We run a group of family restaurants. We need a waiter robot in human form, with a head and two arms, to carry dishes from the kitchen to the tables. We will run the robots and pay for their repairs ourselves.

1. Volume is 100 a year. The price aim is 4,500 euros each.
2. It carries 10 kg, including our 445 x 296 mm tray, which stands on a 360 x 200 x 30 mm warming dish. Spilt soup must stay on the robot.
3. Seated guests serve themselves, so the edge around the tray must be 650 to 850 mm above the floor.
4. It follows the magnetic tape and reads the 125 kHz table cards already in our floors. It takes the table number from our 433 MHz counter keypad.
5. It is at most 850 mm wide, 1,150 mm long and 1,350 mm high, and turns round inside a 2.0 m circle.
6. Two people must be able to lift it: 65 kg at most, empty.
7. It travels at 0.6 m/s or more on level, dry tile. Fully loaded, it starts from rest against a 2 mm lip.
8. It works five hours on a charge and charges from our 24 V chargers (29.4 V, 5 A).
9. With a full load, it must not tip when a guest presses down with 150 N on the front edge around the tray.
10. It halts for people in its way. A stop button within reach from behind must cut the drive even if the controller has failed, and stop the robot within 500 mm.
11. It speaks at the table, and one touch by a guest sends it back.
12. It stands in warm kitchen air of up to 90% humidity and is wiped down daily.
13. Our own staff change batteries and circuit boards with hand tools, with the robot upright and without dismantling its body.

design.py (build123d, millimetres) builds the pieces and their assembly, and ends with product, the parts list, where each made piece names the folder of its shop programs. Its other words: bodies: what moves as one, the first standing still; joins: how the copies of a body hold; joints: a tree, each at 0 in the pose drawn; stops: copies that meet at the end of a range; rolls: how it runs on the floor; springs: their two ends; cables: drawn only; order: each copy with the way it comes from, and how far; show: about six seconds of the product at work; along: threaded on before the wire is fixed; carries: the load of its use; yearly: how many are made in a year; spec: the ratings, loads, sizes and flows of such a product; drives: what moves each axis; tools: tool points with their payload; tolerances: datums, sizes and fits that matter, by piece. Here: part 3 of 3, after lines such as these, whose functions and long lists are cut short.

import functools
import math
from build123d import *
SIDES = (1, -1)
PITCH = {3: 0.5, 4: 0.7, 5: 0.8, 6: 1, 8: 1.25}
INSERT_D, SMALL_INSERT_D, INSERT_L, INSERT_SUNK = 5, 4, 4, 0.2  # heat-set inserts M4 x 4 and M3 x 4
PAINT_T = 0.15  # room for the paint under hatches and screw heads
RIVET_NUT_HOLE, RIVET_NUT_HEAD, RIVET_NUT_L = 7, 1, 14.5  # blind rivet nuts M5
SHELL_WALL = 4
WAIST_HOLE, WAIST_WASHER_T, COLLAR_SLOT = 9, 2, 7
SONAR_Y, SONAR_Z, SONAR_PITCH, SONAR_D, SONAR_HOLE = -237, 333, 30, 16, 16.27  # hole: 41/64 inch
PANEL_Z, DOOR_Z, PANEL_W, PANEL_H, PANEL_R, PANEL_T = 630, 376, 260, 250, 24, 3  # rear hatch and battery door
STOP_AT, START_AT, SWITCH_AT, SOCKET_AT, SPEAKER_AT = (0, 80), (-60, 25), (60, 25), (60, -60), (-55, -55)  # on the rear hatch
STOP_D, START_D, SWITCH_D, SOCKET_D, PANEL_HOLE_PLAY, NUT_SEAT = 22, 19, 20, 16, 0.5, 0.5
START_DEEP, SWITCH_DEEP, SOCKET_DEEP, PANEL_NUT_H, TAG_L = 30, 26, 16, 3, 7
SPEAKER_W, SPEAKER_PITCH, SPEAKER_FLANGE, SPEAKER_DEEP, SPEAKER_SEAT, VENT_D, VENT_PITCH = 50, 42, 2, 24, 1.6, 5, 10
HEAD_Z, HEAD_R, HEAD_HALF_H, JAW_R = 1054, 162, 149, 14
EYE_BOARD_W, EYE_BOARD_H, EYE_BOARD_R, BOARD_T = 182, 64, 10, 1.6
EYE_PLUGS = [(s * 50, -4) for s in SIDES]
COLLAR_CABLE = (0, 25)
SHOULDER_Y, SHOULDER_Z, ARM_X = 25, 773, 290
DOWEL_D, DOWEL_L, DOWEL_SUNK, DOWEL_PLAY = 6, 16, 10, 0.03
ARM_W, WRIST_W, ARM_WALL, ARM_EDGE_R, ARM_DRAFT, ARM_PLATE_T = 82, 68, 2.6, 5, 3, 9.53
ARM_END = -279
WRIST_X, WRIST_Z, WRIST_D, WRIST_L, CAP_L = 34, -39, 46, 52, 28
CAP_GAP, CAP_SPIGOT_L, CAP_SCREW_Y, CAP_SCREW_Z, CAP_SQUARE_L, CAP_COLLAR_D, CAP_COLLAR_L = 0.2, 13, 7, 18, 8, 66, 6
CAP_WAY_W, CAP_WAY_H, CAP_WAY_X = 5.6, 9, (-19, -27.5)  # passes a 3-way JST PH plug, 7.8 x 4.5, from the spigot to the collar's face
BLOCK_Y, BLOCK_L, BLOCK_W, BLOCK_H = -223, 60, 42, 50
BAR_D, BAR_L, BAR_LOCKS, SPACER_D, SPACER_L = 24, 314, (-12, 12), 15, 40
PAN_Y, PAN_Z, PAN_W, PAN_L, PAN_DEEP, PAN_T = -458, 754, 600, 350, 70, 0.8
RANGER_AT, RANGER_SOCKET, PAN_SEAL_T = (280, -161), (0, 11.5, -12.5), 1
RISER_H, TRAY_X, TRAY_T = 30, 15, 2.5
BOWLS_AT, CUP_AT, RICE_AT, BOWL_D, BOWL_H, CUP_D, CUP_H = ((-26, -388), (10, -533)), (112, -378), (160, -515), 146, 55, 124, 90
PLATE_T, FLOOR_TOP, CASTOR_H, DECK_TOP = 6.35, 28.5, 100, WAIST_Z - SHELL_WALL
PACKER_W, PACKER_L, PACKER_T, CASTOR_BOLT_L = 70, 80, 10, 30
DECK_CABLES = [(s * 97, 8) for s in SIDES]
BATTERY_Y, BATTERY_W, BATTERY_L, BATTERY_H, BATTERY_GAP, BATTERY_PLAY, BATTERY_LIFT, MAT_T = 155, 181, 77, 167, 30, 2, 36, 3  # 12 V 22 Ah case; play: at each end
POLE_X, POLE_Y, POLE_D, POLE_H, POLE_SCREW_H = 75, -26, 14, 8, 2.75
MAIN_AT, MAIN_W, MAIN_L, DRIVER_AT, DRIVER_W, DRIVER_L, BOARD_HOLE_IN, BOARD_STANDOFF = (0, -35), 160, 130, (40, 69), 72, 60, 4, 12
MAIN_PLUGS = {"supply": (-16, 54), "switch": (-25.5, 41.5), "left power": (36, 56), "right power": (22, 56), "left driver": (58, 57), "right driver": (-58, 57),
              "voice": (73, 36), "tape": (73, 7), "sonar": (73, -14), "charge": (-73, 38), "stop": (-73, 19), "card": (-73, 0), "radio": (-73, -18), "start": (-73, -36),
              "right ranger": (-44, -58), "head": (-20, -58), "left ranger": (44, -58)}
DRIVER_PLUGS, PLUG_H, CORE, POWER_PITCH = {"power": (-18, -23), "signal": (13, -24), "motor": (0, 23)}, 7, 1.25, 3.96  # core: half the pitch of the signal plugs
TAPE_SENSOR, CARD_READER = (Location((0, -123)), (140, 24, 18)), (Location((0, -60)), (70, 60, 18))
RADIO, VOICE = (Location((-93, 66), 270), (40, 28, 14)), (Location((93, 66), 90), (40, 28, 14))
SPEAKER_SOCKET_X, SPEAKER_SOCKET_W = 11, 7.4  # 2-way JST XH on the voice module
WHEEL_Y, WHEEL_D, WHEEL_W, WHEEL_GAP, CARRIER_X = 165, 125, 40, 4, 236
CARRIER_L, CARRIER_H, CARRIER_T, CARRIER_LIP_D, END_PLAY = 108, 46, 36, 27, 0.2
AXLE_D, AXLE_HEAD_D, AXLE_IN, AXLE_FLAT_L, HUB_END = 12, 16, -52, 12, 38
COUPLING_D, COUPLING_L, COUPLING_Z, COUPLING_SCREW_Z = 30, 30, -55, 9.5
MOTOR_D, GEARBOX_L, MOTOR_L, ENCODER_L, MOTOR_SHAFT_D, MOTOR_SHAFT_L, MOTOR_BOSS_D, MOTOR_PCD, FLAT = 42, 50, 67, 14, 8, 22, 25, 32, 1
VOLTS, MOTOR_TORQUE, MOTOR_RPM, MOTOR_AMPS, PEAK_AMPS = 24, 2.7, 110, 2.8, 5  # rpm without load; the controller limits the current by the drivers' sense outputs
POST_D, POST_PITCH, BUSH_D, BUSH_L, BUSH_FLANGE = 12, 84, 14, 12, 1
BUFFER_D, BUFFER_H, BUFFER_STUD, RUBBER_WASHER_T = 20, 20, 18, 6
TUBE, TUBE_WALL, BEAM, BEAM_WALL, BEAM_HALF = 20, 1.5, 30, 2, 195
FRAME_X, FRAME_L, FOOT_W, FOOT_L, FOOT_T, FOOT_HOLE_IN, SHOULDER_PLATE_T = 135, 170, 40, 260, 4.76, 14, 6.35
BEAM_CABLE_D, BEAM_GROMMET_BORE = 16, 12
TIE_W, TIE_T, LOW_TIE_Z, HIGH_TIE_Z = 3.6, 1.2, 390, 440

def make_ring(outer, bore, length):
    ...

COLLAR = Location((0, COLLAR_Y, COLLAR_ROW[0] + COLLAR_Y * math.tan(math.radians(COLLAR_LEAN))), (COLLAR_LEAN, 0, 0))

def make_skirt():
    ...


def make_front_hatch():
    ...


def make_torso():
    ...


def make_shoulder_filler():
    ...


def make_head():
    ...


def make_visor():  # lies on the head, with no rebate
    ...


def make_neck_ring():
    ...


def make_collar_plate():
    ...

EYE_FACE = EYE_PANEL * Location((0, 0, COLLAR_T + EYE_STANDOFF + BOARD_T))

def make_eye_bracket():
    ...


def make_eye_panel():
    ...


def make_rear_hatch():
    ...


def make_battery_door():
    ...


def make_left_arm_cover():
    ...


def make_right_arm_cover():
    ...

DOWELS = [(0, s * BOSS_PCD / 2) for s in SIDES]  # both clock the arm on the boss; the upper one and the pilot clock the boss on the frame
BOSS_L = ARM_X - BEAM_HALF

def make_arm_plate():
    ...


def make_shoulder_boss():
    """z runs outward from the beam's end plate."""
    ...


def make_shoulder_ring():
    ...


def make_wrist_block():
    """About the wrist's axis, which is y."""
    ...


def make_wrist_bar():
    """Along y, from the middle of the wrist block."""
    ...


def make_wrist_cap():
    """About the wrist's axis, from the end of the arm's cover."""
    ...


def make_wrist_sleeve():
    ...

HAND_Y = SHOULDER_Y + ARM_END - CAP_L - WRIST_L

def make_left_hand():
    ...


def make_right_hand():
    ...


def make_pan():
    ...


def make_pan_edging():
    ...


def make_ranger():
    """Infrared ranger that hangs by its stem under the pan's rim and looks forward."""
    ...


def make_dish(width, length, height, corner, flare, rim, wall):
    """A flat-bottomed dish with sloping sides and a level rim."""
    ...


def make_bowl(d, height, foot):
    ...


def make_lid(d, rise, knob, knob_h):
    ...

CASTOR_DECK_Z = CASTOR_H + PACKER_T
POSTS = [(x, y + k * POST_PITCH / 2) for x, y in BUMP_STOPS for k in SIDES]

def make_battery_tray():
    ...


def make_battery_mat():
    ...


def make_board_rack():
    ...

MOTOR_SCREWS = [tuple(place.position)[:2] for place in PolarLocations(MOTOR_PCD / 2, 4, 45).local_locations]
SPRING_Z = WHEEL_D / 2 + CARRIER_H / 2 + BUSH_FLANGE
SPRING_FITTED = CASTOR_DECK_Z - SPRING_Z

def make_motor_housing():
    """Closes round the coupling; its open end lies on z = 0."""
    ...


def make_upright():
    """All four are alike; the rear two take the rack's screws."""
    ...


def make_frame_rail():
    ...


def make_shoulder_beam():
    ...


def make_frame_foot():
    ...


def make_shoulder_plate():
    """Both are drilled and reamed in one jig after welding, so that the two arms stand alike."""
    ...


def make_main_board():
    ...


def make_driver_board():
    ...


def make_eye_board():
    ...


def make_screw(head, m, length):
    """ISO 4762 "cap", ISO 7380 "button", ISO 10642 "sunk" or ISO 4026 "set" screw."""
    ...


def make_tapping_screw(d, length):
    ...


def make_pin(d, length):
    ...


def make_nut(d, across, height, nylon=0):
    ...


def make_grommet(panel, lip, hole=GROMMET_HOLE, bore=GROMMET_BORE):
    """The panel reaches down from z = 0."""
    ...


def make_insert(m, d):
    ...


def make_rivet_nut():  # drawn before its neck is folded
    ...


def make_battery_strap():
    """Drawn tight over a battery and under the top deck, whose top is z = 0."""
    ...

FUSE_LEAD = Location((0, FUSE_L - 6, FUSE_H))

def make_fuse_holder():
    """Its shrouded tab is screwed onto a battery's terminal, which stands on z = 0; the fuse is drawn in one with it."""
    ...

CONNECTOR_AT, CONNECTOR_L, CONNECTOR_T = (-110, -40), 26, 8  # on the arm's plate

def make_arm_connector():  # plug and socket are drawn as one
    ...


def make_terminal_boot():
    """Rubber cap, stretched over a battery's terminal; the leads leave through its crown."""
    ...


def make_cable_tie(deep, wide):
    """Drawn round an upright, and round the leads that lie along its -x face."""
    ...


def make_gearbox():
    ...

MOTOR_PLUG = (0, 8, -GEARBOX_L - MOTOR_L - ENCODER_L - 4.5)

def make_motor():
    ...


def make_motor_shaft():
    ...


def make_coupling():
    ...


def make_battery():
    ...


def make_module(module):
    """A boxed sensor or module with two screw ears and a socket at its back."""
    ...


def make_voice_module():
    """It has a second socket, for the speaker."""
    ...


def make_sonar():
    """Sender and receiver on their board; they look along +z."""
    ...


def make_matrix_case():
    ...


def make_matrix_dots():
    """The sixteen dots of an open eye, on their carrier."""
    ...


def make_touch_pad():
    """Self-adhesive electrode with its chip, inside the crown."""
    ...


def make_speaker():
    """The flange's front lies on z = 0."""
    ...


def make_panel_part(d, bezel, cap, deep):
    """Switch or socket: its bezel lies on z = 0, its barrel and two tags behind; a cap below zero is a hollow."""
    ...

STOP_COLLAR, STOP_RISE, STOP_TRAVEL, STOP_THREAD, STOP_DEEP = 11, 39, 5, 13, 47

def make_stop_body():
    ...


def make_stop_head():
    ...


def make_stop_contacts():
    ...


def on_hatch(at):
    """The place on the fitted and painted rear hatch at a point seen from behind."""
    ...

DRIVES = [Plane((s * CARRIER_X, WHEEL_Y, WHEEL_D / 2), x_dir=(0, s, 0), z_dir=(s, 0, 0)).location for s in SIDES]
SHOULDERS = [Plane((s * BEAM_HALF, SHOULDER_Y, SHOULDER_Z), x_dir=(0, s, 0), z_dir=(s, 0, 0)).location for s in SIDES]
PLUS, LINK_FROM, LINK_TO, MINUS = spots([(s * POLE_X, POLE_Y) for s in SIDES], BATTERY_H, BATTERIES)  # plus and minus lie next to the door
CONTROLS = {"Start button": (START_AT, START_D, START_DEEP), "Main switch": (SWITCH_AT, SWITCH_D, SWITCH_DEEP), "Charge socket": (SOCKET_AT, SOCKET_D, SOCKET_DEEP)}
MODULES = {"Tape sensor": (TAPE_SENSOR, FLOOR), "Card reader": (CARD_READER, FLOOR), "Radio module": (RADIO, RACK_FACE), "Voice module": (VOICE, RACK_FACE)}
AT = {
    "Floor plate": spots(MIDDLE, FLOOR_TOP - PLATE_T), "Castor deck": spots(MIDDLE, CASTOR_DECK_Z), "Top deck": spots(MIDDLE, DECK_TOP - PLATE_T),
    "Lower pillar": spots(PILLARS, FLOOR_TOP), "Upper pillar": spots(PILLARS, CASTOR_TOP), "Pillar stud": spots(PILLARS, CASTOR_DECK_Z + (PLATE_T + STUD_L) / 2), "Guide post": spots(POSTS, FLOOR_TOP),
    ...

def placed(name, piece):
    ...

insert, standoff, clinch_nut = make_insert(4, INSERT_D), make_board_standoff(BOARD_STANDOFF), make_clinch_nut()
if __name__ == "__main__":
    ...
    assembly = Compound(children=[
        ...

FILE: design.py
        *placed("Wheel washer", make_ring(15, 5.3, 1)),  # Wheel washer
        *placed("Wheel lock washer", make_ring(9, 5.3, 1)),  # Wheel lock washer
        *placed("Wheel screw", make_screw("cap", 5, 12)),  # Wheel screw
        *placed("Motor housing", make_motor_housing()),  # Motor housing
        *placed("Gearbox", make_gearbox()),  # Gearbox
        *placed("Motor", make_motor()),  # Motor
        *placed("Gearbox shaft", make_motor_shaft()),  # Gearbox shaft
        *placed("Gearbox screw", make_screw("cap", 4, 12)),  # Gearbox screw
        *placed("Coupling", make_coupling()),  # Coupling
        *placed("Axle set screw", make_screw("set", 4, 8)),  # Axle set screw
        *placed("Motor set screw", make_screw("set", 4, 12)),  # Motor set screw
        *placed("Battery tray", make_battery_tray()),  # Battery tray
        *placed("Tray screw", make_screw("button", 4, 8)),  # Tray screw
        *placed("Battery mat", make_battery_mat()),  # Battery mat
        *placed("Battery", make_battery()),  # Battery
        *placed("Fuse holder", make_fuse_holder()),  # Fuse holder
        *placed("Terminal screw", make_screw("button", 5, 8)),  # Terminal screw
        *placed("Terminal boot", make_terminal_boot()),  # Terminal boot
        *placed("Battery strap", make_battery_strap()),  # Battery strap
        *placed("Board rack", make_board_rack()),  # Board rack
        *placed("Rack screw", make_tapping_screw(4.2, 13)),  # Rack screw
        *placed("Board standoff", standoff),  # Board standoff
        *placed("Main board", make_main_board()),  # Main board
        *placed("Driver board", make_driver_board()),  # Driver board
        *placed("Board screw", make_screw("button", 3, 6)),  # Board screw
        *placed("Tape sensor", make_module(TAPE_SENSOR)),  # Tape sensor
        *placed("Card reader", make_module(CARD_READER)),  # Card reader
        *placed("Radio module", make_module(RADIO)),  # Radio module
        *placed("Voice module", make_voice_module()),  # Voice module
        *placed("Sensor screw", make_screw("button", 3, 8)),  # Sensor screw
        *placed("Module screw", make_screw("button", 3, 6)),  # Module screw
        *placed("Frame foot", make_frame_foot()),  # Frame foot
        *placed("Upright", make_upright()),  # Upright
        *placed("Frame rail", make_frame_rail()),  # Frame rail
        *placed("Shoulder beam", make_shoulder_beam()),  # Shoulder beam
        *placed("Shoulder plate", make_shoulder_plate()),  # Shoulder plate
        *placed("Beam grommet", make_grommet(BEAM_WALL, 1.5, BEAM_CABLE_D, BEAM_GROMMET_BORE)),  # Beam grommet
        *placed("Loom tie", make_cable_tie(5.8, 15)),  # Loom tie
        *placed("Foot washer", make_ring(18, 6.4, 1.6)),  # Foot washer
        *placed("Foot screw", make_screw("cap", 6, 14)),  # Foot screw
        *placed("Skirt", make_skirt()),  # Skirt
        *placed("Front hatch", make_front_hatch()),  # Front hatch
        *placed("Front hatch insert", insert),  # Front hatch insert
        *placed("Front hatch screw", make_screw("button", 4, 8)),  # Front hatch screw
        *placed("Torso", make_torso()),  # Torso
        *placed("Sonar", make_sonar()),  # Sonar
        *placed("Waist nut", make_rivet_nut()),  # Waist nut
        *placed("Waist washer", make_ring(15, 5.3, WAIST_WASHER_T)),  # Waist washer
        *placed("Waist screw", make_screw("cap", 5, 30)),  # Waist screw
        *placed("Battery door", make_battery_door()),  # Battery door
        *placed("Battery door insert", insert),  # Battery door insert
        *placed("Battery door screw", make_screw("button", 4, 8)),  # Battery door screw
        *placed("Rear hatch", make_rear_hatch()),  # Rear hatch
        *placed("Rear hatch insert", insert),  # Rear hatch insert
        *placed("Rear hatch screw", make_screw("button", 4, 8)),  # Rear hatch screw
        *placed("Emergency stop body", make_stop_body()),  # Emergency stop body
        *placed("Emergency stop head", make_stop_head()),  # Emergency stop head
        *placed("Emergency stop contacts", make_stop_contacts()),  # Emergency stop contacts
        *placed("Emergency stop nut", make_ring(29, STOP_D, 6)),  # Emergency stop nut
        *placed("Start button", make_panel_part(START_D, 22, 2, START_DEEP)),  # Start button
        *placed("Main switch", make_panel_part(SWITCH_D, 23, 4, SWITCH_DEEP)),  # Main switch
        *placed("Charge socket", make_panel_part(SOCKET_D, 19, -8, SOCKET_DEEP)),  # Charge socket
        *placed("Start button nut", make_nut(START_D, 22, PANEL_NUT_H)),  # Start button nut
        *placed("Main switch nut", make_nut(SWITCH_D, 24, PANEL_NUT_H)),  # Main switch nut
        *placed("Charge socket nut", make_nut(SOCKET_D, 19, PANEL_NUT_H)),  # Charge socket nut
        *placed("Speaker", make_speaker()),  # Speaker
        *placed("Speaker screw", make_screw("button", 3, 12)),  # Speaker screw
        *placed("Speaker nut", make_nut(3, 5.5, 2.4, 1.6)),  # Speaker nut
        *placed("Collar plate", make_collar_plate()),  # Collar plate
        *placed("Collar insert", insert),  # Collar insert
        *placed("Collar screw", make_screw("button", 4, 8)),  # Collar screw
        *placed("Collar grommet", make_grommet(3, 2.5)),  # Collar grommet
        *placed("Neck ring", make_neck_ring()),  # Neck ring
        *placed("Neck screw", make_screw("cap", 4, 18)),  # Neck screw
        *placed("Neck insert", insert),  # Neck insert
        *placed("Head", make_head()),  # Head
        *placed("Touch pad", make_touch_pad()),  # Touch pad
        *placed("Visor", make_visor()),  # Visor
        *placed("Visor insert", make_insert(3, SMALL_INSERT_D)),  # Visor insert
        *placed("Visor screw", make_screw("button", 3, 6)),  # Visor screw
        *placed("Eye bracket", make_eye_bracket()),  # Eye bracket
        *placed("Bracket nut", clinch_nut),  # Bracket nut
        *placed("Eye panel nut", clinch_nut),  # Eye panel nut
        *placed("Bracket screw", make_screw("button", 4, 8)),  # Bracket screw
        *placed("Eye panel", make_eye_panel()),  # Eye panel
        *placed("Eye panel screw", make_screw("button", 4, 8)),  # Eye panel screw
        *placed("Eye standoff", standoff),  # Eye standoff
        *placed("Eye board", make_eye_board()),  # Eye board
        *placed("Eye board screw", make_screw("button", 3, 6)),  # Eye board screw
        *placed("Eye matrix", make_matrix_case()),  # Eye matrix
        *placed("Eye LEDs", make_matrix_dots()),  # Eye LEDs
        *placed("Shoulder filler", make_shoulder_filler()),  # Shoulder filler
        *placed("Shoulder boss", make_shoulder_boss()),  # Shoulder boss
        *placed("Boss dowel", make_pin(DOWEL_D, DOWEL_L)),  # Boss dowel
        *placed("Boss screw", make_screw("cap", 6, 16)),  # Boss screw
        *placed("Shoulder ring", make_shoulder_ring()),  # Shoulder ring
        *placed("Shoulder dowel", make_pin(DOWEL_D, DOWEL_L)),  # Shoulder dowel
        *placed("Arm plate", make_arm_plate()),  # Arm plate
        *placed("Arm connector", make_arm_connector()),  # Arm connector
        *placed("Shoulder screw", make_screw("cap", 6, 20)),  # Shoulder screw
        *placed("Wrist block", make_wrist_block()),  # Wrist block
        *placed("Block screw", make_screw("cap", 5, 50)),  # Block screw
        *placed("Wrist bar", make_wrist_bar()),  # Wrist bar
        *placed("Bar screw", make_screw("cap", 6, 20)),  # Bar screw
        *placed("Left arm cover", make_left_arm_cover()),  # Left arm cover
        *placed("Right arm cover", make_right_arm_cover()),  # Right arm cover
        *placed("Cover screw", make_screw("sunk", 3, 10)),  # Cover screw
        *placed("Wrist cap", make_wrist_cap()),  # Wrist cap
        *placed("Cap screw", make_tapping_screw(2.9, 9.5)),  # Cap screw
        *placed("Wrist sleeve", make_wrist_sleeve()),  # Wrist sleeve
        *placed("Left hand", make_left_hand()),  # Left hand
        *placed("Right hand", make_right_hand()),  # Right hand
        *placed("Pan spacer", make_ring(SPACER_D, 6.4, SPACER_L)),  # Pan spacer
        *placed("Pan seal", make_ring(11, 6.7, PAN_SEAL_T)),  # Pan seal
        *placed("Pan screw", make_screw("button", 6, 50)),  # Pan screw
        *placed("Pan", make_pan()),  # Pan
        *placed("Pan edging", make_pan_edging()),  # Pan edging
        *placed("Infrared ranger", make_ranger()),  # Infrared ranger
        *placed("Ranger screw", make_screw("button", 3, 8)),  # Ranger screw
        *placed("Warming dish", make_dish(360, 200, RISER_H, 30, 6, 8, PAN_T)),  # Warming dish
        *placed("Serving tray", make_dish(445, 296, 20, 34, 10, 8, TRAY_T)),  # Serving tray
        *placed("Bowl", make_bowl(BOWL_D, BOWL_H, 70)),  # Bowl
        *placed("Bowl lid", make_lid(BOWL_D - 4, 24, 46, 8)),  # Bowl lid
        *placed("Soup cup", make_bowl(CUP_D, CUP_H, 80)),  # Soup cup
        *placed("Cup lid", make_lid(CUP_D - 4, 14, 22, 18)),  # Cup lid
    ])


# ---- the product ----

SILVER, BLUE = "#b9bcc4 metallic paint", "#1463a8 metallic paint"
PLATE, SHEET, STEEL = "aluminium 6061-T6", "aluminium 5052-H32", "mild steel S235"
MADE = {
    ("PA6", BLUE): ["Skirt"], ("ABS", BLUE): ["Front hatch"], ("PA6", SILVER): ["Torso", "Head"], ("acrylic", "clear dark red"): ["Visor"],
    ("ABS", SILVER): ["Rear hatch", "Battery door", "Left arm cover", "Right arm cover", "Wrist cap", "Left hand", "Right hand"],
    ("PETG", SILVER): ["Neck ring"], (PLATE, SILVER): ["Shoulder boss", "Wrist sleeve", "Arm plate"], (SHEET, SILVER): ["Collar plate"], (SHEET, "black paint"): ["Eye panel"],
    (PLATE, "aluminium"): ["Floor plate", "Castor deck", "Top deck", "Lower pillar", "Anti-tip leg", "Upper pillar", "Castor packer", "Carrier", "Motor housing", "Wrist block", "Wrist bar"],
    (SHEET, "aluminium"): ["Hair guard", "Battery tray", "Board rack", "Eye bracket"], ("acetal (POM)", "white plastic"): ["Shoulder ring", "Side foot"], ("rubber", "black rubber"): ["Battery mat"], ("foam", "#a9acb3 plastic"): ["Shoulder filler"],
    ("steel C45", "steel"): ["Axle"], ("stainless steel 303", "stainless steel"): ["Guide post"], ("spring steel", "steel"): ["Suspension spring"],
    (STEEL, "black paint"): ["Frame foot", "Upright", "Frame rail", "Shoulder beam", "Shoulder plate"],
    ("FR4", "green"): ["Main board", "Driver board"], ("FR4", "black"): ["Eye board"],
}
STANDARD = {
    "ISO10642 M6x20": ["Floor screw", "Deck screw"], "ISO10642 M3x10": ["Cover screw"], "ROD M6x36": ["Pillar stud"],
    "ISO4762 M4x12": ["Gearbox screw"], "ISO4762 M4x18": ["Neck screw"], "ISO4762 M5x12": ["Wheel screw"], "ISO4762 M5x30": ["Waist screw"], "ISO4762 M5x50": ["Block screw"],
    "ISO4762 M6x14": ["Foot screw"], "ISO4762 M6x16": ["Boss screw"], "ISO4762 M6x20": ["Shoulder screw", "Bar screw", "Side foot screw"], "ISO4017 M8x30": ["Castor bolt"], "ISO7040 M8": ["Castor nut"], "ISO10511 M3": ["Speaker nut"],
    "ISO7380 M3x6": ["Board screw", "Module screw", "Eye board screw", "Visor screw"], "ISO7380 M3x8": ["Sensor screw", "Ranger screw"], "ISO7380 M3x12": ["Speaker screw"],
    "ISO7380 M4x8": ["Front hatch screw", "Rear hatch screw", "Battery door screw", "Tray screw", "Collar screw", "Bracket screw", "Eye panel screw"], "ISO7380 M5x8": ["Terminal screw"], "ISO7380 M5x50": ["Carrier screw"],
    "ISO7380 M6x20": ["Post screw", "Leg screw"], "ISO7380 M6x50": ["Pan screw"], "CLINCH M4": ["Bracket nut", "Eye panel nut"], "INSERT M3x4": ["Visor insert"],
    "TAPPING 2.9x9.5": ["Cap screw"], "TAPPING 4.2x13": ["Rack screw"], "ISO2338 6x16": ["Shoulder dowel", "Boss dowel"],
    "ISO4026 M4x8": ["Axle set screw"], "ISO4026 M4x12": ["Motor set screw"], "BEARING 6201": ["Bearing inner ring", "Bearing outer ring"],  # order as 6201-2RS, with lip seals
    "INSERT M4x4": ["Front hatch insert", "Rear hatch insert", "Battery door insert", "Collar insert", "Neck insert"],
}


def xyz(place):
    return [round(v, 3) + 0.0 for v in (place.position if isinstance(place, Location) else place)]


def thread(d, start, end, male=False, pitch=None):
    start, end = ((0, 0, p) if isinstance(p, (int, float)) else p for p in (start, end))
    return {"male": male, "d": d, "pitch": pitch or PITCH[d], "from": xyz(start), "to": xyz(end)}


def sold(what, material, finish, grams, *threads, **more):
    return {"bought": what, "material": material, "finish": finish, "grams": grams, **({"threads": list(threads)} if threads else {}), **more}


GEAR_MOTOR = f"planetary gear motor 42 mm, 24 V, {MOTOR_RPM} rpm, {MOTOR_TORQUE} N m, encoder"
CASTOR = "swivel castor, top plate 77 x 67, 75 x 25 polyurethane, 75 kg, stainless"
WHEEL = "drive wheel 125 x 40, polyurethane on aluminium, bore 12 with keyway"
EMERGENCY_STOP = "emergency stop button for a 22 mm hole, mushroom 40, twist release, 2 NC contacts 24 V 3 A"
MATRIX = "LED dot matrix 8 x 8, 60 mm, red, 20 mA"
# The start button's cap and the rocker are drawn in one with their bodies
CONTROL_TYPES = {"Start button": ("panel push button 19 mm, momentary, 24 V 2 A", "stainless steel", "stainless steel", 14), "Main switch": ("panel rocker switch, round, 20 mm threaded body, 24 V DC 20 A", "PA6", "black plastic", 9),
                 "Charge socket": ("charging socket, 16 mm panel thread, 3 poles, 48 V 7 A", "zinc", "chrome", 10)}
BUFFER = sold("rubber foot with stud 20 x 20, M6 x 18, 16 kg", "rubber", "black rubber", 14, thread(6, 0, BUFFER_STUD, male=True))
STANDOFF = sold("brass board standoff M3, 12 high, with a 6 mm stud", "brass", "brass", 2.7, thread(3, -0.75, -6, male=True), thread(3, BOARD_STANDOFF, BOARD_STANDOFF - 6))
BOUGHT = {
    "Gearbox": sold(GEAR_MOTOR, "steel", "steel", 350, *(thread(4, (x, y, 0), (x, y, -8)) for x, y in MOTOR_SCREWS)),
    "Motor": sold(GEAR_MOTOR, "zinc steel", "grey zinc steel", 352), "Gearbox shaft": sold(GEAR_MOTOR, "steel C45", "steel", 12),
    # The coupling's two hubs and its spider are drawn as one piece
    "Coupling": sold("jaw coupling 30 x 30, bores 8 with a flat and 16, 12 N m", "aluminium", "aluminium", 45,
                     *(thread(4, (COUPLING_D / 2, 0, z), (d / 2, 0, z)) for d, z in ((AXLE_HEAD_D, COUPLING_SCREW_Z), (MOTOR_SHAFT_D, -COUPLING_SCREW_Z)))),
    "Wheel hub": sold(WHEEL, "aluminium", "aluminium", 300), "Tyre": sold(WHEEL, "rubber", "dark grey rubber", 205), "Wheel key": sold("parallel key DIN 6885 A 4 x 4 x 16", "steel C45", "steel", 2),
    "Bearing spacer": sold("spacer sleeve 12.2 x 16 x 12", "steel", "steel", 8), "Guide bush": sold("flanged plain bush 12 x 14 x 12, PTFE lined", "phosphor bronze", "bronze", 5),
    "Rebound washer": sold("rubber washer 11.6 x 20 x 6", "rubber", "black rubber", 1.5), "Bump stop": BUFFER, "Anti-tip foot": BUFFER,
    "Deck grommet": sold("rubber cable grommet, bore 15, hole 20, groove 6.4", "rubber", "black rubber", 3, flexible=True),
    "Beam grommet": sold("rubber cable grommet, bore 12, hole 16, groove 2", "rubber", "black rubber", 1, flexible=True),
    "Terminal boot": sold("rubber boot for an M5 battery terminal", "rubber", "black rubber", 2), "Loom tie": sold("nylon cable tie, 3.6 wide, 140 long", "PA6", "white plastic", 0.7, flexible=True),
    "Collar grommet": sold("rubber grommet for a 20 mm hole, 20 x 15, 3 mm panel", "rubber", "black rubber", 2, flexible=True),

    "Castor plate": sold(CASTOR, "stainless steel 304", "stainless steel", 153), "Castor fork": sold(CASTOR, "stainless steel 304", "stainless steel", 194), "Castor wheel": sold(CASTOR, "rubber", "grey", 87),
    "Wheel washer": sold("large washer ISO7093 M5, 15 x 1", "zinc steel", "zinc steel", 1.2), "Waist washer": sold("heavy washer DIN7349 M5, 15 x 2", "zinc steel", "zinc steel", 2.4),
    "Foot washer": sold("large washer ISO7093 M6, 18 x 1.6", "zinc steel", "zinc steel", 2.8),
    "Wheel lock washer": sold("ribbed lock washer M5, 9 x 1", "spring steel", "blackened steel", 0.3),
    "Board standoff": STANDOFF, "Eye standoff": STANDOFF, "Pan spacer": sold("aluminium round spacer M6 x 40, plain, outside 15", "aluminium", "aluminium", 16),
    "Battery": sold("sealed lead-acid battery 12 V 22 Ah, 181 x 77 x 167", "ABS", "black plastic", 6500,
                    *(thread(5, (s * POLE_X, POLE_Y, BATTERY_H + POLE_H), (s * POLE_X, POLE_Y, BATTERY_H + POLE_H - 10)) for s in SIDES)),
    "Fuse holder": sold("blade fuse holder for an M5 battery terminal, with 15 A 32 V fuse", "PA6", "red plastic", 22),
    "Battery strap": sold("webbing strap with cam buckle, 25 x 600", "fabric", "black", 30),
    "Waist nut": sold("blind rivet nut M5, flat head, sheet 3-5.5, steel", "zinc steel", "zinc steel", 2.2, thread(5, -9, -RIVET_NUT_L)),
    "Arm connector": sold("in-line connector, 3 poles, keyed and latched, on an adhesive pad", "PA6", "black plastic", 2),
    # The seal's rubber lip is drawn in one with its ring
    "Pan seal": sold("bonded seal M6, 6.7 x 11 x 1, stainless with nitrile", "stainless steel 304", "stainless steel", 0.35),
    "Tape sensor": sold("magnetic guide sensor, 5 V 0.05 A, analogue offset and tape-present outputs", "ABS", "black plastic", 90), "Card reader": sold("RFID card reader 125 kHz, 5 V 0.06 A, serial", "ABS", "black plastic", 60),
    "Radio module": sold("radio module 433 MHz, 5 V 0.1 A, serial", "ABS", "black plastic", 18), "Voice module": sold("voice module with 3 W amplifier, 5 V 0.6 A, serial", "ABS", "black plastic", 20),
    "Sonar": sold("ultrasonic ranger, 16 mm sender and receiver, 5 V 0.015 A", "FR4", "black", 10), "Touch pad": sold("capacitive touch sensor pad 50 mm, self-adhesive, 5 V", "PET", "black plastic", 5),
    "Infrared ranger": sold("infrared distance sensor 10 to 80 cm, 5 V 0.03 A", "ABS", "black plastic", 8, thread(3, 0, -8)), "Speaker": sold("loudspeaker 50 mm, 4 ohm, 3 W", "steel", "black", 60),
    "Eye matrix": sold(MATRIX, "PC", "black plastic", 28), "Eye LEDs": sold(MATRIX, "PC", "#ff2a3c plastic", 4),
    "Emergency stop body": sold(EMERGENCY_STOP, "PA6", "black plastic", 14, thread(STOP_D, -STOP_THREAD, -0.5, True, 1.5)), "Emergency stop head": sold(EMERGENCY_STOP, "PA6", "red plastic", 14),
    "Emergency stop nut": sold(EMERGENCY_STOP, "PA6", "grey plastic", 4, thread(STOP_D, 0, 6, pitch=1.5)), "Emergency stop contacts": sold(EMERGENCY_STOP, "PA6", "grey plastic", 28),
    **{name: sold(*CONTROL_TYPES[name], thread(d, -10, -0.5, True, 1)) for name, (_, d, _) in CONTROLS.items()},
    **{f"{name} nut": sold(*CONTROL_TYPES[name][:3], 2, thread(d, 0, PANEL_NUT_H, pitch=1)) for name, (_, d, _) in CONTROLS.items()},
    "Pan": sold("deep-drawn catering pan 600 x 350 x 70, 0.8 thick", "stainless steel 304", "stainless steel", 1990), "Pan edging": sold("rubber edge trim, U section", "rubber EPDM", "black rubber", 50),
    "Warming dish": sold("catering dish 360 x 200 x 30", "stainless steel 304", "stainless steel", 600, prop=True), "Serving tray": sold("serving tray 445 x 296", "PP", "#5a3a2e plastic", 350, prop=True),
    "Bowl": sold("porcelain bowl 146", "ceramic", "white", 260, prop=True), "Bowl lid": sold("porcelain lid 142", "ceramic", "white", 160, prop=True),
    "Soup cup": sold("porcelain soup cup 124", "ceramic", "white", 320, prop=True), "Cup lid": sold("porcelain lid 120", "ceramic", "white", 120, prop=True),
}
PIECES = {**{name: {"folder": name.lower().replace(" ", "_"), "material": material, "finish": finish} for (material, finish), names in MADE.items() for name in names},
          **{name: {"bought": what} for what, names in STANDARD.items() for name in names}, **BOUGHT}
PIECES["Head"]["inside"] = "black paint"
PIECES["Anti-tip leg"]["folder"] = PIECES["Lower pillar"]["folder"]
A2 = {"material": "stainless steel 304", "finish": "stainless steel"}
for name in ("Sensor screw", "Floor screw", "Front hatch screw", "Castor bolt", "Castor nut"):  # nothing magnetic lies within 100 of the tape sensor
    PIECES[name].update(A2)
for name in ("Pan screw", "Ranger screw"):  # soup reaches these
    PIECES[name].update(A2)
for name in ("Axle set screw", "Motor set screw", "Gearbox screw", "Carrier screw", "Leg screw", "Side foot screw", "Post screw", "Floor screw", "Deck screw", "Foot screw", "Boss screw", "Shoulder screw", "Block screw", "Waist screw"):  # these shake
    PIECES[name]["locked"] = "medium thread lock"

UP, DOWN, FRONT, BACK = (0, 0, 1), (0, 0, -1), (0, -1, 0), (0, 1, 0)
NAMES = ("left", "right")


def numbers(name, side=None):
    """The numbers of a piece's copies, or of those on one side."""
    count = len(AT[name])
    return range(1, count + 1) if side is None else range(1 + side * count // 2, 1 + (side + 1) * count // 2)


def copies(*names, side=None):
    return [f"{name}-{n}" for name in names for n in numbers(name, side)]


def joined(name, other, how):
    """Each copy with its share of the other piece's copies."""
    return [[copy, f"{other}-{k * len(AT[other]) // len(AT[name]) + 1}", how] for k, copy in enumerate(copies(name))]


def put(*names, way=None, travel=60, side=None, back=False):
    """Steps for the copies of each piece in turn; with no way given, each comes along its own z axis, or against it."""
    order = []
    for name in names:
        ways = {}
        for n in numbers(name, side):
            ways.setdefault(tuple(xyz(way or Plane(AT[name][n - 1]).z_dir * (-1 if back else 1))), []).append(f"{name}-{n}")
        order += [{"put": batch, "from": list(origin), "travel": travel} for origin, batch in ways.items()]
    return order


def together(batch, way, travel):
    return [{"put": batch, "from": xyz(way), "travel": travel}]


def group(name, first, steps_after, way, travel):
    return [{"group": name, "steps": [{"put": first}, *steps_after]}, *together([f"@{name}"], way, travel)]


def drive_order(side):
    outward, radial = Plane(DRIVES[side]).z_dir, Plane(DRIVES[side]).x_dir
    bearings = [together([f"Bearing inner ring-{n}", f"Bearing outer ring-{n}"], outward, 80) for n in numbers("Bearing inner ring", side)]
    axle = group(f"{NAMES[side]} axle", copies("Axle", side=side), [*bearings[0], *put("Bearing spacer", side=side, travel=80), *bearings[1]], outward, 60)
    gear_motor = group(f"{NAMES[side]} gear motor", copies("Gearbox", "Motor", "Gearbox shaft", side=side), put("Motor housing", "Gearbox screw", side=side), -outward, 60)
    return group(f"{NAMES[side]} drive", copies("Carrier", side=side), [
        *put("Guide bush", side=side), *axle,
        *put("Coupling", side=side, back=True), *gear_motor, *put("Hair guard", "Carrier screw", "Axle set screw", "Motor set screw", side=side),
        *put("Wheel key", way=radial, side=side, travel=10), *together(copies("Wheel hub", "Tyre", side=side), outward, 60), *put("Wheel washer", "Wheel lock washer", "Wheel screw", side=side)], UP, 220)


def arm_order(side):
    outward, limb = Plane(SHOULDERS[side]).z_dir, NAMES[side].capitalize()
    return [*group(f"{NAMES[side]} boss", copies("Shoulder boss", side=side), put("Boss dowel", "Shoulder dowel", side=side), outward, 120), *put("Boss screw", "Shoulder ring", side=side, travel=120),
            *put("Arm plate", way=outward, side=side), *put("Shoulder screw", "Arm connector", side=side),
            *put("Wrist block", way=outward, side=side), *put("Block screw", side=side), *put("Wrist bar", way=FRONT, side=side, travel=130), *put("Bar screw", side=side),
            *put("Wrist cap", way=FRONT, side=side, travel=260), *put("Wrist sleeve", way=FRONT, side=side, travel=220), *put(f"{limb} hand", way=FRONT, travel=170), *put("Pan spacer", side=side)]


NECK_UP = Plane(COLLAR).z_dir
ORDER = [
    {"put": ["Floor plate-1"]}, *put("Guide post", "Lower pillar", "Floor screw", "Tape sensor", "Card reader", "Sensor screw", travel=25), *put("Post screw", side=0), *put("Rebound washer", travel=100),
    *drive_order(0), *drive_order(1), *put("Suspension spring", "Pillar stud"),
    *group("castor deck", ["Castor deck-1"], [*put("Castor packer", way=DOWN), *(step for n in numbers("Castor plate") for step in together([f"Castor {part}-{n}" for part in ("plate", "fork", "wheel")], DOWN, 30)),
                                              *({"put": [copy], "path": [[0, 0, -CASTOR_BOLT_L], [30 * SIDES[k // 2 % 2], 0, 0], [0, 0, -100]]} for k, copy in enumerate(copies("Castor bolt"))),
                                              *put("Castor nut"), *put("Bump stop", "Anti-tip leg", "Anti-tip foot", "Side foot", way=DOWN), *put("Side foot screw", "Leg screw"), *put("Deck grommet", side=0)], UP, 140),
    *put("Post screw", side=1), *put("Upper pillar", "Top deck", "Deck screw"), *put("Deck grommet", side=1), *put("Battery tray", "Tray screw", "Battery mat"),
    *group("frame", ["Shoulder beam-1"], [*put("Shoulder plate"), *put("Frame rail", "Upright", "Frame foot", way=DOWN)], UP, 80), *put("Foot washer", "Foot screw", "Beam grommet", "Board rack", "Rack screw", "Board standoff"),
    *group("skirt", ["Skirt-1"], put("Front hatch insert"), UP, 820),
    *group("torso", ["Torso-1"], [*put("Waist nut", "Collar insert", "Rear hatch insert", "Battery door insert", "Shoulder filler"), *put("Sonar", back=True)], UP, 600),
    *put("Waist washer", "Waist screw", travel=260),
    # Boards, ties and batteries go in through the two openings in the back, as they do in service
    *put("Main board", "Driver board", "Board screw", "Radio module", "Voice module", "Module screw", travel=220), {"put": copies("Loom tie"), "in_place": "tied"},
    *({"put": [copy], "path": [[0, 0, BATTERY_LIFT], [0, 280, 0]]} for copy in copies("Battery")), {"put": copies("Battery strap"), "in_place": "threaded"},
    *({"put": copies(name), "path": [[0, 0, BATTERY_LIFT], [0, 280, 0]]} for name in ("Fuse holder", "Terminal screw", "Terminal boot")),
    *arm_order(0), *arm_order(1),
    # The bowl's round corners lead the pan in between the spacers. The wrist blocks' screws are tightened with the pan in place and level; then the covers go on
    *group("pan", ["Pan-1"], [*put("Pan edging", way=FRONT, travel=140), *put("Infrared ranger", back=True), *put("Ranger screw")], FRONT, 260), *put("Pan seal", "Pan screw"),
    *put("Left arm cover", way=(1, 0, 0), travel=100), *put("Right arm cover", way=(-1, 0, 0), travel=100), *put("Cover screw", "Cap screw", travel=20),
    *group("head", ["Collar plate-1"], [
        *put("Bracket nut", "Collar grommet", travel=30), *group("eye bracket", ["Eye bracket-1"], put("Eye panel nut", travel=15), NECK_UP, 30), *put("Bracket screw", travel=30), *put("Neck ring", travel=180),
        *group("head shell", ["Head-1"], [*put("Neck insert", "Visor insert"), *put("Touch pad", way=DOWN, travel=300)], NECK_UP, 180), *put("Neck screw"), *put("Eye panel", "Eye panel screw", "Eye standoff", travel=130),
        *group("eyes", ["Eye board-1"], [step for side in (0, 1) for step in together(copies("Eye matrix", "Eye LEDs", side=side), FRONT, 20)], FRONT, 130), *put("Eye board screw", travel=120),
        *put("Visor", way=(0, -0.97, 0.24), travel=120), *put("Visor screw")], NECK_UP, 60), *put("Collar screw", travel=20),
    *group("rear hatch", ["Rear hatch-1"], [
        *together(copies("Emergency stop body", "Emergency stop head"), Plane(on_hatch(STOP_AT)).z_dir, 30), *put("Emergency stop nut"), *put("Emergency stop contacts", back=True),
        *put(*CONTROLS, *(f"{name} nut" for name in CONTROLS)), *put("Speaker", back=True), *put("Speaker screw", "Speaker nut")], BACK, 120), *put("Rear hatch screw"),
    *put("Battery door", way=BACK), *put("Battery door screw"), *put("Front hatch", way=FRONT), *put("Front hatch screw"),
    *put("Warming dish", "Serving tray", "Bowl", "Soup cup", "Bowl lid", "Cup lid", travel=100),
]


def cable(d, colour, *corners, start="chassis"):
    """Straight runs between the corners, each corner rounded."""
    corners, through = [Vector(xyz(corner)) for corner in corners], []
    for k, (a, b) in enumerate(zip(corners, corners[1:])):
        way, bend = (b - a).normalized(), min(4 * d, 0.45 * (b - a).length)
        through += [[start if k == 0 else "chassis", xyz(p), xyz(way)] for p in (a + way * bend * (k > 0), b - way * bend * (k < len(corners) - 2))]
    return {"d": d, "finish": f"{colour} plastic", "through": through}


def rising(foot, z):
    """The corners of a lead that stands up from foot to height z."""
    x, y, _ = xyz(foot)
    return [foot, (x, y, z)]


def into_plug(plug, run):
    """The corners of a lead that runs straight into a plug from that far off."""
    return [plug * Location((0, 0, run)), plug]


def main_plug(name, run, x=0, y=0):
    return into_plug(AT["Main board"][0] * Location((MAIN_PLUGS[name][0] + x, MAIN_PLUGS[name][1] + y, BOARD_T + PLUG_H)), run)


def driver_plug(side, name, run):
    return into_plug(AT["Driver board"][side] * Location((*DRIVER_PLUGS[name], BOARD_T + PLUG_H)), run)


def module_plug(name, run, across=0):
    _, length, height = MODULES[name][0][1]
    return into_plug(AT[name][0] * Location((across, length / 2 - 5, height + 4)), run)


def pole(terminal, z):
    return rising(terminal * Location((0, 0, POLE_H + POLE_SCREW_H)), z)


def behind_hatch(at, deep, run=35, across=0, up=0):
    return [on_hatch(at) * Location((across, up, -z)) for z in (deep, deep + run)]


def tag(name, s):
    at, d, deep = CONTROLS[name]
    return behind_hatch(at, deep + TAG_L, across=s * d / 4)


def hatch_loop(lead, low, plug):
    """A lead from the rear hatch hangs down to low on its way to its plug: the hatch comes off far enough to pull the plug."""
    return [*lead, rising(lead[-1], low)[1], rising(plug[0], low)[1], *plug]


def up_the_grommets(side, shift, z):
    x, y = DECK_CABLES[side]
    return [(x + math.copysign(1, x) * shift, y - shift, level) for level in (z, DECK_TOP + 50)]


def up_the_upright(side, d, across, plug):
    """A lead of diameter d climbs a rear upright's inner face through its ties, and passes under the rack to its plug."""
    x, y, top = SIDES[side] * (FRAME_X - TUBE / 2 - PAINT_T - 0.1 - d / 2), SHOULDER_Y + FRAME_L / 2 + across, HIGH_TIE_Z + 45 - 2 * across
    return [(x, y, LOW_TIE_Z - 40), (x, y, top), (0.9 * x, plug[0].position.Y, top + 15), *plug]


def ranger_lead(side):
    """Under the pan's rim, through hand and wrist cap and under the wrist block to the arm's connector."""
    x, y, z = xyz(AT["Infrared ranger"][0] * Location(RANGER_SOCKET))
    rim, axis, cap_y, lead_x = PAN_Z - 5, SHOULDER_Z + WRIST_Z, SHOULDER_Y + ARM_END, ARM_X + ARM_PLATE_T + CONNECTOR_T / 2
    inner, outer = (Vector(ARM_X + WRIST_X + u, cap_y + v, axis) for u, v in zip(CAP_WAY_X, (CAP_SPIGOT_L, -CAP_L)))
    turn, under, (end_y, end_z) = inner + (inner - outer) * 0.2, axis - BLOCK_H / 2 - 5, CONNECTOR_AT
    way = [(x, y, z), (x, y + 30, z), (x + 4, y + 70, rim), (x + 4, HAND_Y + 4, rim), outer + (outer - inner) * 0.4, turn, (turn.X, turn.Y, under), (turn.X, turn.Y + BLOCK_L + 20, under),
           *((lead_x, SHOULDER_Y + end_y - CONNECTOR_L / 2 - run, SHOULDER_Z + end_z) for run in (25, 0))]
    return [(SIDES[side] * x, y, z) for x, y, z in way]


def shoulder_lead(side):
    """From the arm's connector through boss and beam, and over the rack to the main board."""
    x, y, z = ARM_X + ARM_PLATE_T + CONNECTOR_T / 2, SHOULDER_Y + CONNECTOR_AT[0] + CONNECTOR_L / 2, SHOULDER_Z + CONNECTOR_AT[1]
    way = [(x, y, z), (x, y + 25, z), (x + 25, SHOULDER_Y, SHOULDER_Z), (3.5, SHOULDER_Y, SHOULDER_Z), (3.5, SHOULDER_Y + 60, SHOULDER_Z)]
    plug = main_plug(f"{NAMES[side]} ranger", 35)
    return [*((SIDES[side] * x, y, z) for x, y, z in way), rising(plug[0], SHOULDER_Z)[1], *plug]


def eye_plug(side, run):
    return [EYE_FACE * Location((*EYE_PLUGS[side], -BOARD_T - z)) for z in (PLUG_H, run)]


# Every lead is made up with its plugs before it goes in; plugs, blade sockets and ring terminals are not drawn
# Those of motors, floor sensors and shoulders are laid before the shells go on. Sonar, head and rear hatch bring their own, which are plugged in through the hatch's opening.
# The head's loom hangs free, so that the head lifts off as a unit; an arm parts at its connector, and the pan at the rangers' sockets.
CABLES = [
    cable(4, "red", *pole(LINK_FROM, 455), *pole(LINK_TO, 455)[::-1]),
    cable(4, "red", *rising(PLUS * FUSE_LEAD, 470), *main_plug("supply", 70, -3.6)),
    cable(4, "black", *pole(MINUS, 460), *main_plug("supply", 45, 3.6)),
    *(cable(4, "red", *hatch_loop(tag("Main switch", s), 520 + 5 * s, main_plug("switch", 42 + 4 * s, y=-2.5 * s))) for s in SIDES),
    *(cable(3, colour, *hatch_loop(lead, 485 + 4 * k, main_plug("charge", 35 - 4 * k, y=k * POWER_PITCH)))
      for k, colour, lead in ((1, "red", tag("Charge socket", 1)), (0, "black", tag("Charge socket", -1)), (-1, "grey", behind_hatch(SOCKET_AT, SOCKET_DEEP)))),
    *(cable(2, "yellow", *hatch_loop(behind_hatch(STOP_AT, STOP_DEEP, 30 + 3 * k, 5 * s, 14 * k), 560 + 3 * k, main_plug("stop", 58 - 3 * s - 1.5 * k, y=(s + k / 2) * POWER_PITCH))) for s in SIDES for k in SIDES),
    *(cable(2, "grey", *hatch_loop(tag("Start button", s), 545 + 2 * s, main_plug("start", 72 - 2 * s, y=CORE * s))) for s in SIDES),
    *(cable(2, colour, *hatch_loop(behind_hatch(SPEAKER_AT, PANEL_T + SPEAKER_SEAT + SPEAKER_DEEP, across=-4 * s), 480, module_plug("Voice module", 60 - 2 * s, SPEAKER_SOCKET_X + CORE * s))) for s, colour in zip(SIDES, ("red", "black"))),
    *(cable(2, colour, *module_plug("Voice module", 28 + 3 * k, 2 * CORE * k)[::-1], *main_plug("voice", 25 + 3 * k, y=-2 * CORE * k)) for k, colour in enumerate(("grey", "black", "red"), -1)),
    cable(3, "grey", *module_plug("Radio module", 28)[::-1], *main_plug("radio", 25)),
    *(cable(4.5, "red", *main_plug(f"{NAMES[side]} power", 35)[::-1], *driver_plug(side, "power", 35)) for side in (0, 1)),
    *(cable(3.5, "grey", *main_plug(f"{NAMES[side]} driver", 28)[::-1], *driver_plug(side, "signal", 28)) for side in (0, 1)),
    *(cable(5.5, "black", (s * 21, WHEEL_Y - 7.5, WHEEL_D / 2 + MOTOR_PLUG[1]), (s * 21, WHEEL_Y - 60, WHEEL_D / 2 + MOTOR_PLUG[1]), (s * 40, 20, 55), *up_the_grommets(side, -2.5, 55),
            *up_the_upright(side, 5.5, 3.7, driver_plug(side, "motor", 45)), start=f"{NAMES[side]} carrier") for side, s in enumerate(SIDES)),
    cable(3.5, "grey", *module_plug("Tape sensor", 32)[::-1], (30, -45, 82), (30, -30, 170), *up_the_grommets(0, 3, 170), *up_the_upright(0, 3.5, -1.1, main_plug("tape", 36))),
    cable(3.5, "grey", *module_plug("Card reader", 120)[::-1], *up_the_grommets(1, 3, 170), *up_the_upright(1, 3.5, -1.1, main_plug("card", 32))),
    cable(3, "grey", (0, SONAR_Y + 20, SONAR_Z), (0, SONAR_Y + 60, SONAR_Z), (FRAME_X - TUBE, SHOULDER_Y, SONAR_Z), *up_the_upright(0, 3, -4.6, main_plug("sonar", 44))),
    *(cable(3, "black", *way(side)) for side in (0, 1) for way in (ranger_lead, shoulder_lead)),
    cable(4.5, "grey", *eye_plug(0, 60), *(COLLAR * Location((*COLLAR_CABLE, z)) for z in (50, -60)), (-90, 120, 820), rising(main_plug("head", 50)[0], 820)[1], *main_plug("head", 50)),
    cable(2.5, "grey", *eye_plug(1, 60), *rising((0, 0, HEAD_Z + HEAD_HALF_H - SHELL_WALL - 9.1), HEAD_Z + 90)[::-1]),
]

TRAVEL = (FLOOR_TOP + RUBBER_WASHER_T + BUSH_FLANGE - (WHEEL_D - CARRIER_H) / 2, CASTOR_DECK_Z - BUFFER_H - (WHEEL_D + CARRIER_H) / 2)
CASTOR_NAMES = ("left castor", "right castor")

product = {
    "name": "Tray-carrying waiter robot",
    "yearly": 100,
    "pieces": PIECES,
    "bodies": {
        "chassis": ["Floor plate-1"],
        **{f"{NAMES[side]} carrier": copies("Carrier", "Guide bush", "Bearing outer ring", "Hair guard", "Carrier screw", "Motor housing", "Gearbox", "Motor", "Gearbox screw", side=side) for side in (0, 1)},
        **{f"{NAMES[side]} wheel": copies("Axle", "Bearing inner ring", "Bearing spacer", "Wheel key", "Wheel hub", "Tyre", "Wheel washer", "Wheel lock washer", "Wheel screw", "Coupling", "Axle set screw", "Motor set screw", "Gearbox shaft", side=side) for side in (0, 1)},
        **{f"{name} {part}": [f"Castor {part}-{n}"] for n, name in enumerate(CASTOR_NAMES, 1) for part in ("fork", "wheel")},
        "stop head": ["Emergency stop head-1"],
    },
    "joins": [
        # Bushes, dowels and clinch nuts grip by their own oversize or knurl; they are drawn at their nominal sizes
        *joined("Guide bush", "Carrier", "press"), *joined("Bearing inner ring", "Axle", "press"), *joined("Shoulder dowel", "Shoulder boss", "press"),
        *joined("Boss dowel", "Shoulder boss", "press"), *joined("Waist nut", "Torso", "crimp"),
        *joined("Bracket nut", "Collar plate", "press"), *joined("Eye panel nut", "Eye bracket", "press"), *([boot, f"Battery-{n}", "press"] for boot, n in zip(copies("Terminal boot"), (1, 2, 2))),
        *joined("Front hatch insert", "Skirt", "press"), *joined("Rear hatch insert", "Torso", "press"), *joined("Battery door insert", "Torso", "press"),
        *joined("Collar insert", "Torso", "press"), *joined("Neck insert", "Head", "press"), *joined("Visor insert", "Head", "press"),
        *([tie, f"Upright-{n}", "tie"] for tie, n in zip(copies("Loom tie"), (1, 1, 3, 3))), *joined("Battery strap", "Battery", "tie"), *joined("Battery strap", "Top deck", "tie"),
        *joined("Battery mat", "Battery tray", "glue"), *joined("Shoulder filler", "Torso", "glue"), *joined("Arm connector", "Arm plate", "glue"),
        *joined("Sonar", "Torso", "glue"), *joined("Touch pad", "Head", "glue"), *joined("Pan edging", "Pan", "glue"),
        *joined("Eye matrix", "Eye board", "solder"), *joined("Collar grommet", "Collar plate", "snap"),
        *joined("Upright", "Frame foot", "weld"), *joined("Upright", "Frame rail", "weld"), *joined("Frame rail", "Shoulder beam", "weld"), *joined("Shoulder plate", "Shoulder beam", "weld"),
        *joined("Warming dish", "Pan", "rests"), *joined("Serving tray", "Warming dish", "rests"), *joined("Bowl", "Serving tray", "rests"), *joined("Soup cup", "Serving tray", "rests"), *joined("Cup lid", "Soup cup", "rests"),
        *([f"Bowl lid-{n}", f"Bowl-{n}", "rests"] for n in numbers("Bowl lid")),
    ],
    "joints": [
        *({"name": f"{NAMES[side]} suspension", "type": "slide", "on": "chassis", "moves": f"{NAMES[side]} carrier", "at": xyz(AT["Bump stop"][side]), "axis": list(UP), "range": list(TRAVEL)} for side in (0, 1)),
        *({"name": f"{NAMES[side]} wheel", "type": "hinge", "on": f"{NAMES[side]} carrier", "moves": f"{NAMES[side]} wheel", "at": xyz(DRIVES[side]), "axis": [1, 0, 0]} for side in (0, 1)),
        *({"name": f"{name} swivel", "type": "hinge", "on": "chassis", "moves": f"{name} fork", "at": xyz(at), "axis": list(UP)} for name, at in zip(CASTOR_NAMES, AT["Castor fork"])),
        *({"name": f"{name} wheel", "type": "hinge", "on": f"{name} fork", "moves": f"{name} wheel", "at": xyz(at), "axis": [1, 0, 0]} for name, at in zip(CASTOR_NAMES, AT["Castor wheel"])),
        {"name": "emergency stop", "type": "slide", "on": "chassis", "moves": "stop head", "at": xyz(on_hatch(STOP_AT)), "axis": xyz(-Plane(on_hatch(STOP_AT)).z_dir), "range": [0, STOP_TRAVEL]},
    ],
    "stops": [
        *({"joint": f"{NAMES[side]} suspension", "at": TRAVEL[0], "between": [f"Guide bush-{4 * side + 3}", f"Rebound washer-{3 * side + 1}"]} for side in (0, 1)),
        *({"joint": f"{NAMES[side]} suspension", "at": TRAVEL[1], "between": [f"Carrier-{side + 1}", f"Bump stop-{side + 1}"]} for side in (0, 1)),
    ],
    "springs": [{"copy": f"Suspension spring-{k + 1}", "from": [f"{NAMES[k // 2]} carrier", [x, y, SPRING_Z]], "to": ["chassis", [x, y, SPRING_Z + SPRING_FITTED]]} for k, (x, y) in enumerate(POSTS)],
    "drives": [{"joint": f"{NAMES[side]} wheel", "by": [f"Gearbox-{side + 1}", f"Gearbox shaft-{side + 1}"], "rated": MOTOR_TORQUE, "peak": round(MOTOR_TORQUE * PEAK_AMPS / MOTOR_AMPS, 1), "speed": 6 * MOTOR_RPM} for side in (0, 1)],
    "rolls": {"along": list(FRONT), "wheels": [*([f"{NAMES[side]} wheel", f"Tyre-{side + 1}"] for side in (0, 1)), *([f"{name} wheel", f"Castor wheel-{n}"] for n, name in enumerate(CASTOR_NAMES, 1))]},
    "tools": [{"on": "Pan-1", "at": [0, PAN_Y, PAN_Z - PAN_DEEP + PAN_T], "payload_kg": 10}],
    "carries": [{"on": ["Pan-1"], "newtons": 100}],
    # Rails, all insulated from the chassis. 24 V, 10.5 A peak: two 12 V 22 Ah batteries in series, through the 15 A fuse on the plus terminal to the main board, and from there through the main switch.
    # The charger (29.4 V, 5 A) joins ahead of the switch, through a 6.3 A fuse and a blocking diode on the main board: the socket's pins are dead without it.
    # Motor rail, 24 V, 2 x 2.8 A rated and 2 x 5 A peak: through two 16 A relays in series, each with its coil behind one contact of the emergency stop; the second contact also takes the bridges' enable away.
    # The first relay fills the rail through 47 ohm, and the second bridges that once the controller reads the rail as full; the same reading shows a welded contact at every start.
    # Dropped out, the first puts 12 ohm across the rail: 1.5 m/s2 at most from full speed, half of what tips the robot with a full pan. It is for level floors, and has no holding brake.
    # 5 V, 2 A: the main board's step-down converter, for the controller, eyes, sensors, encoders, radio and voice.
    # Each motor and its encoder: a six-core cable through the deck grommets to its driver board (H bridge), which has a power and a signal cable to the main board.
    # Tape sensor, card reader, sonar, both infrared rangers, radio, voice module, start button, main switch, emergency stop and charge socket: one keyed plug each on the main board.
    # Eye board: the head loom through the collar grommet. Touch pad: to the eye board. Speaker: to the voice module.
    # The table's number comes by radio from the keypad on the kitchen's counter, which serves all of a restaurant's robots and is sold apart from them.
    "cables": CABLES,
    "tolerances": {name: {"features": [{"at": [x, y, z], "position": 0.05} for x, y in DOWELS]} for name, z in (("Arm plate", ARM_PLATE_T / 2), ("Shoulder boss", BOSS_L - DOWEL_SUNK / 2))},
    "order": ORDER,
    "show": [{"light": True, "seconds": 0.5}, {"move": {"roll": 800}, "seconds": 3}, {"light": True, "seconds": 1}, {"move": {"roll": 0}, "seconds": 2}],
    "spec": {"grams": 53000, "size": [None, None, 1200], "volts": VOLTS, "watts": 70, "run_hours": 5},
}
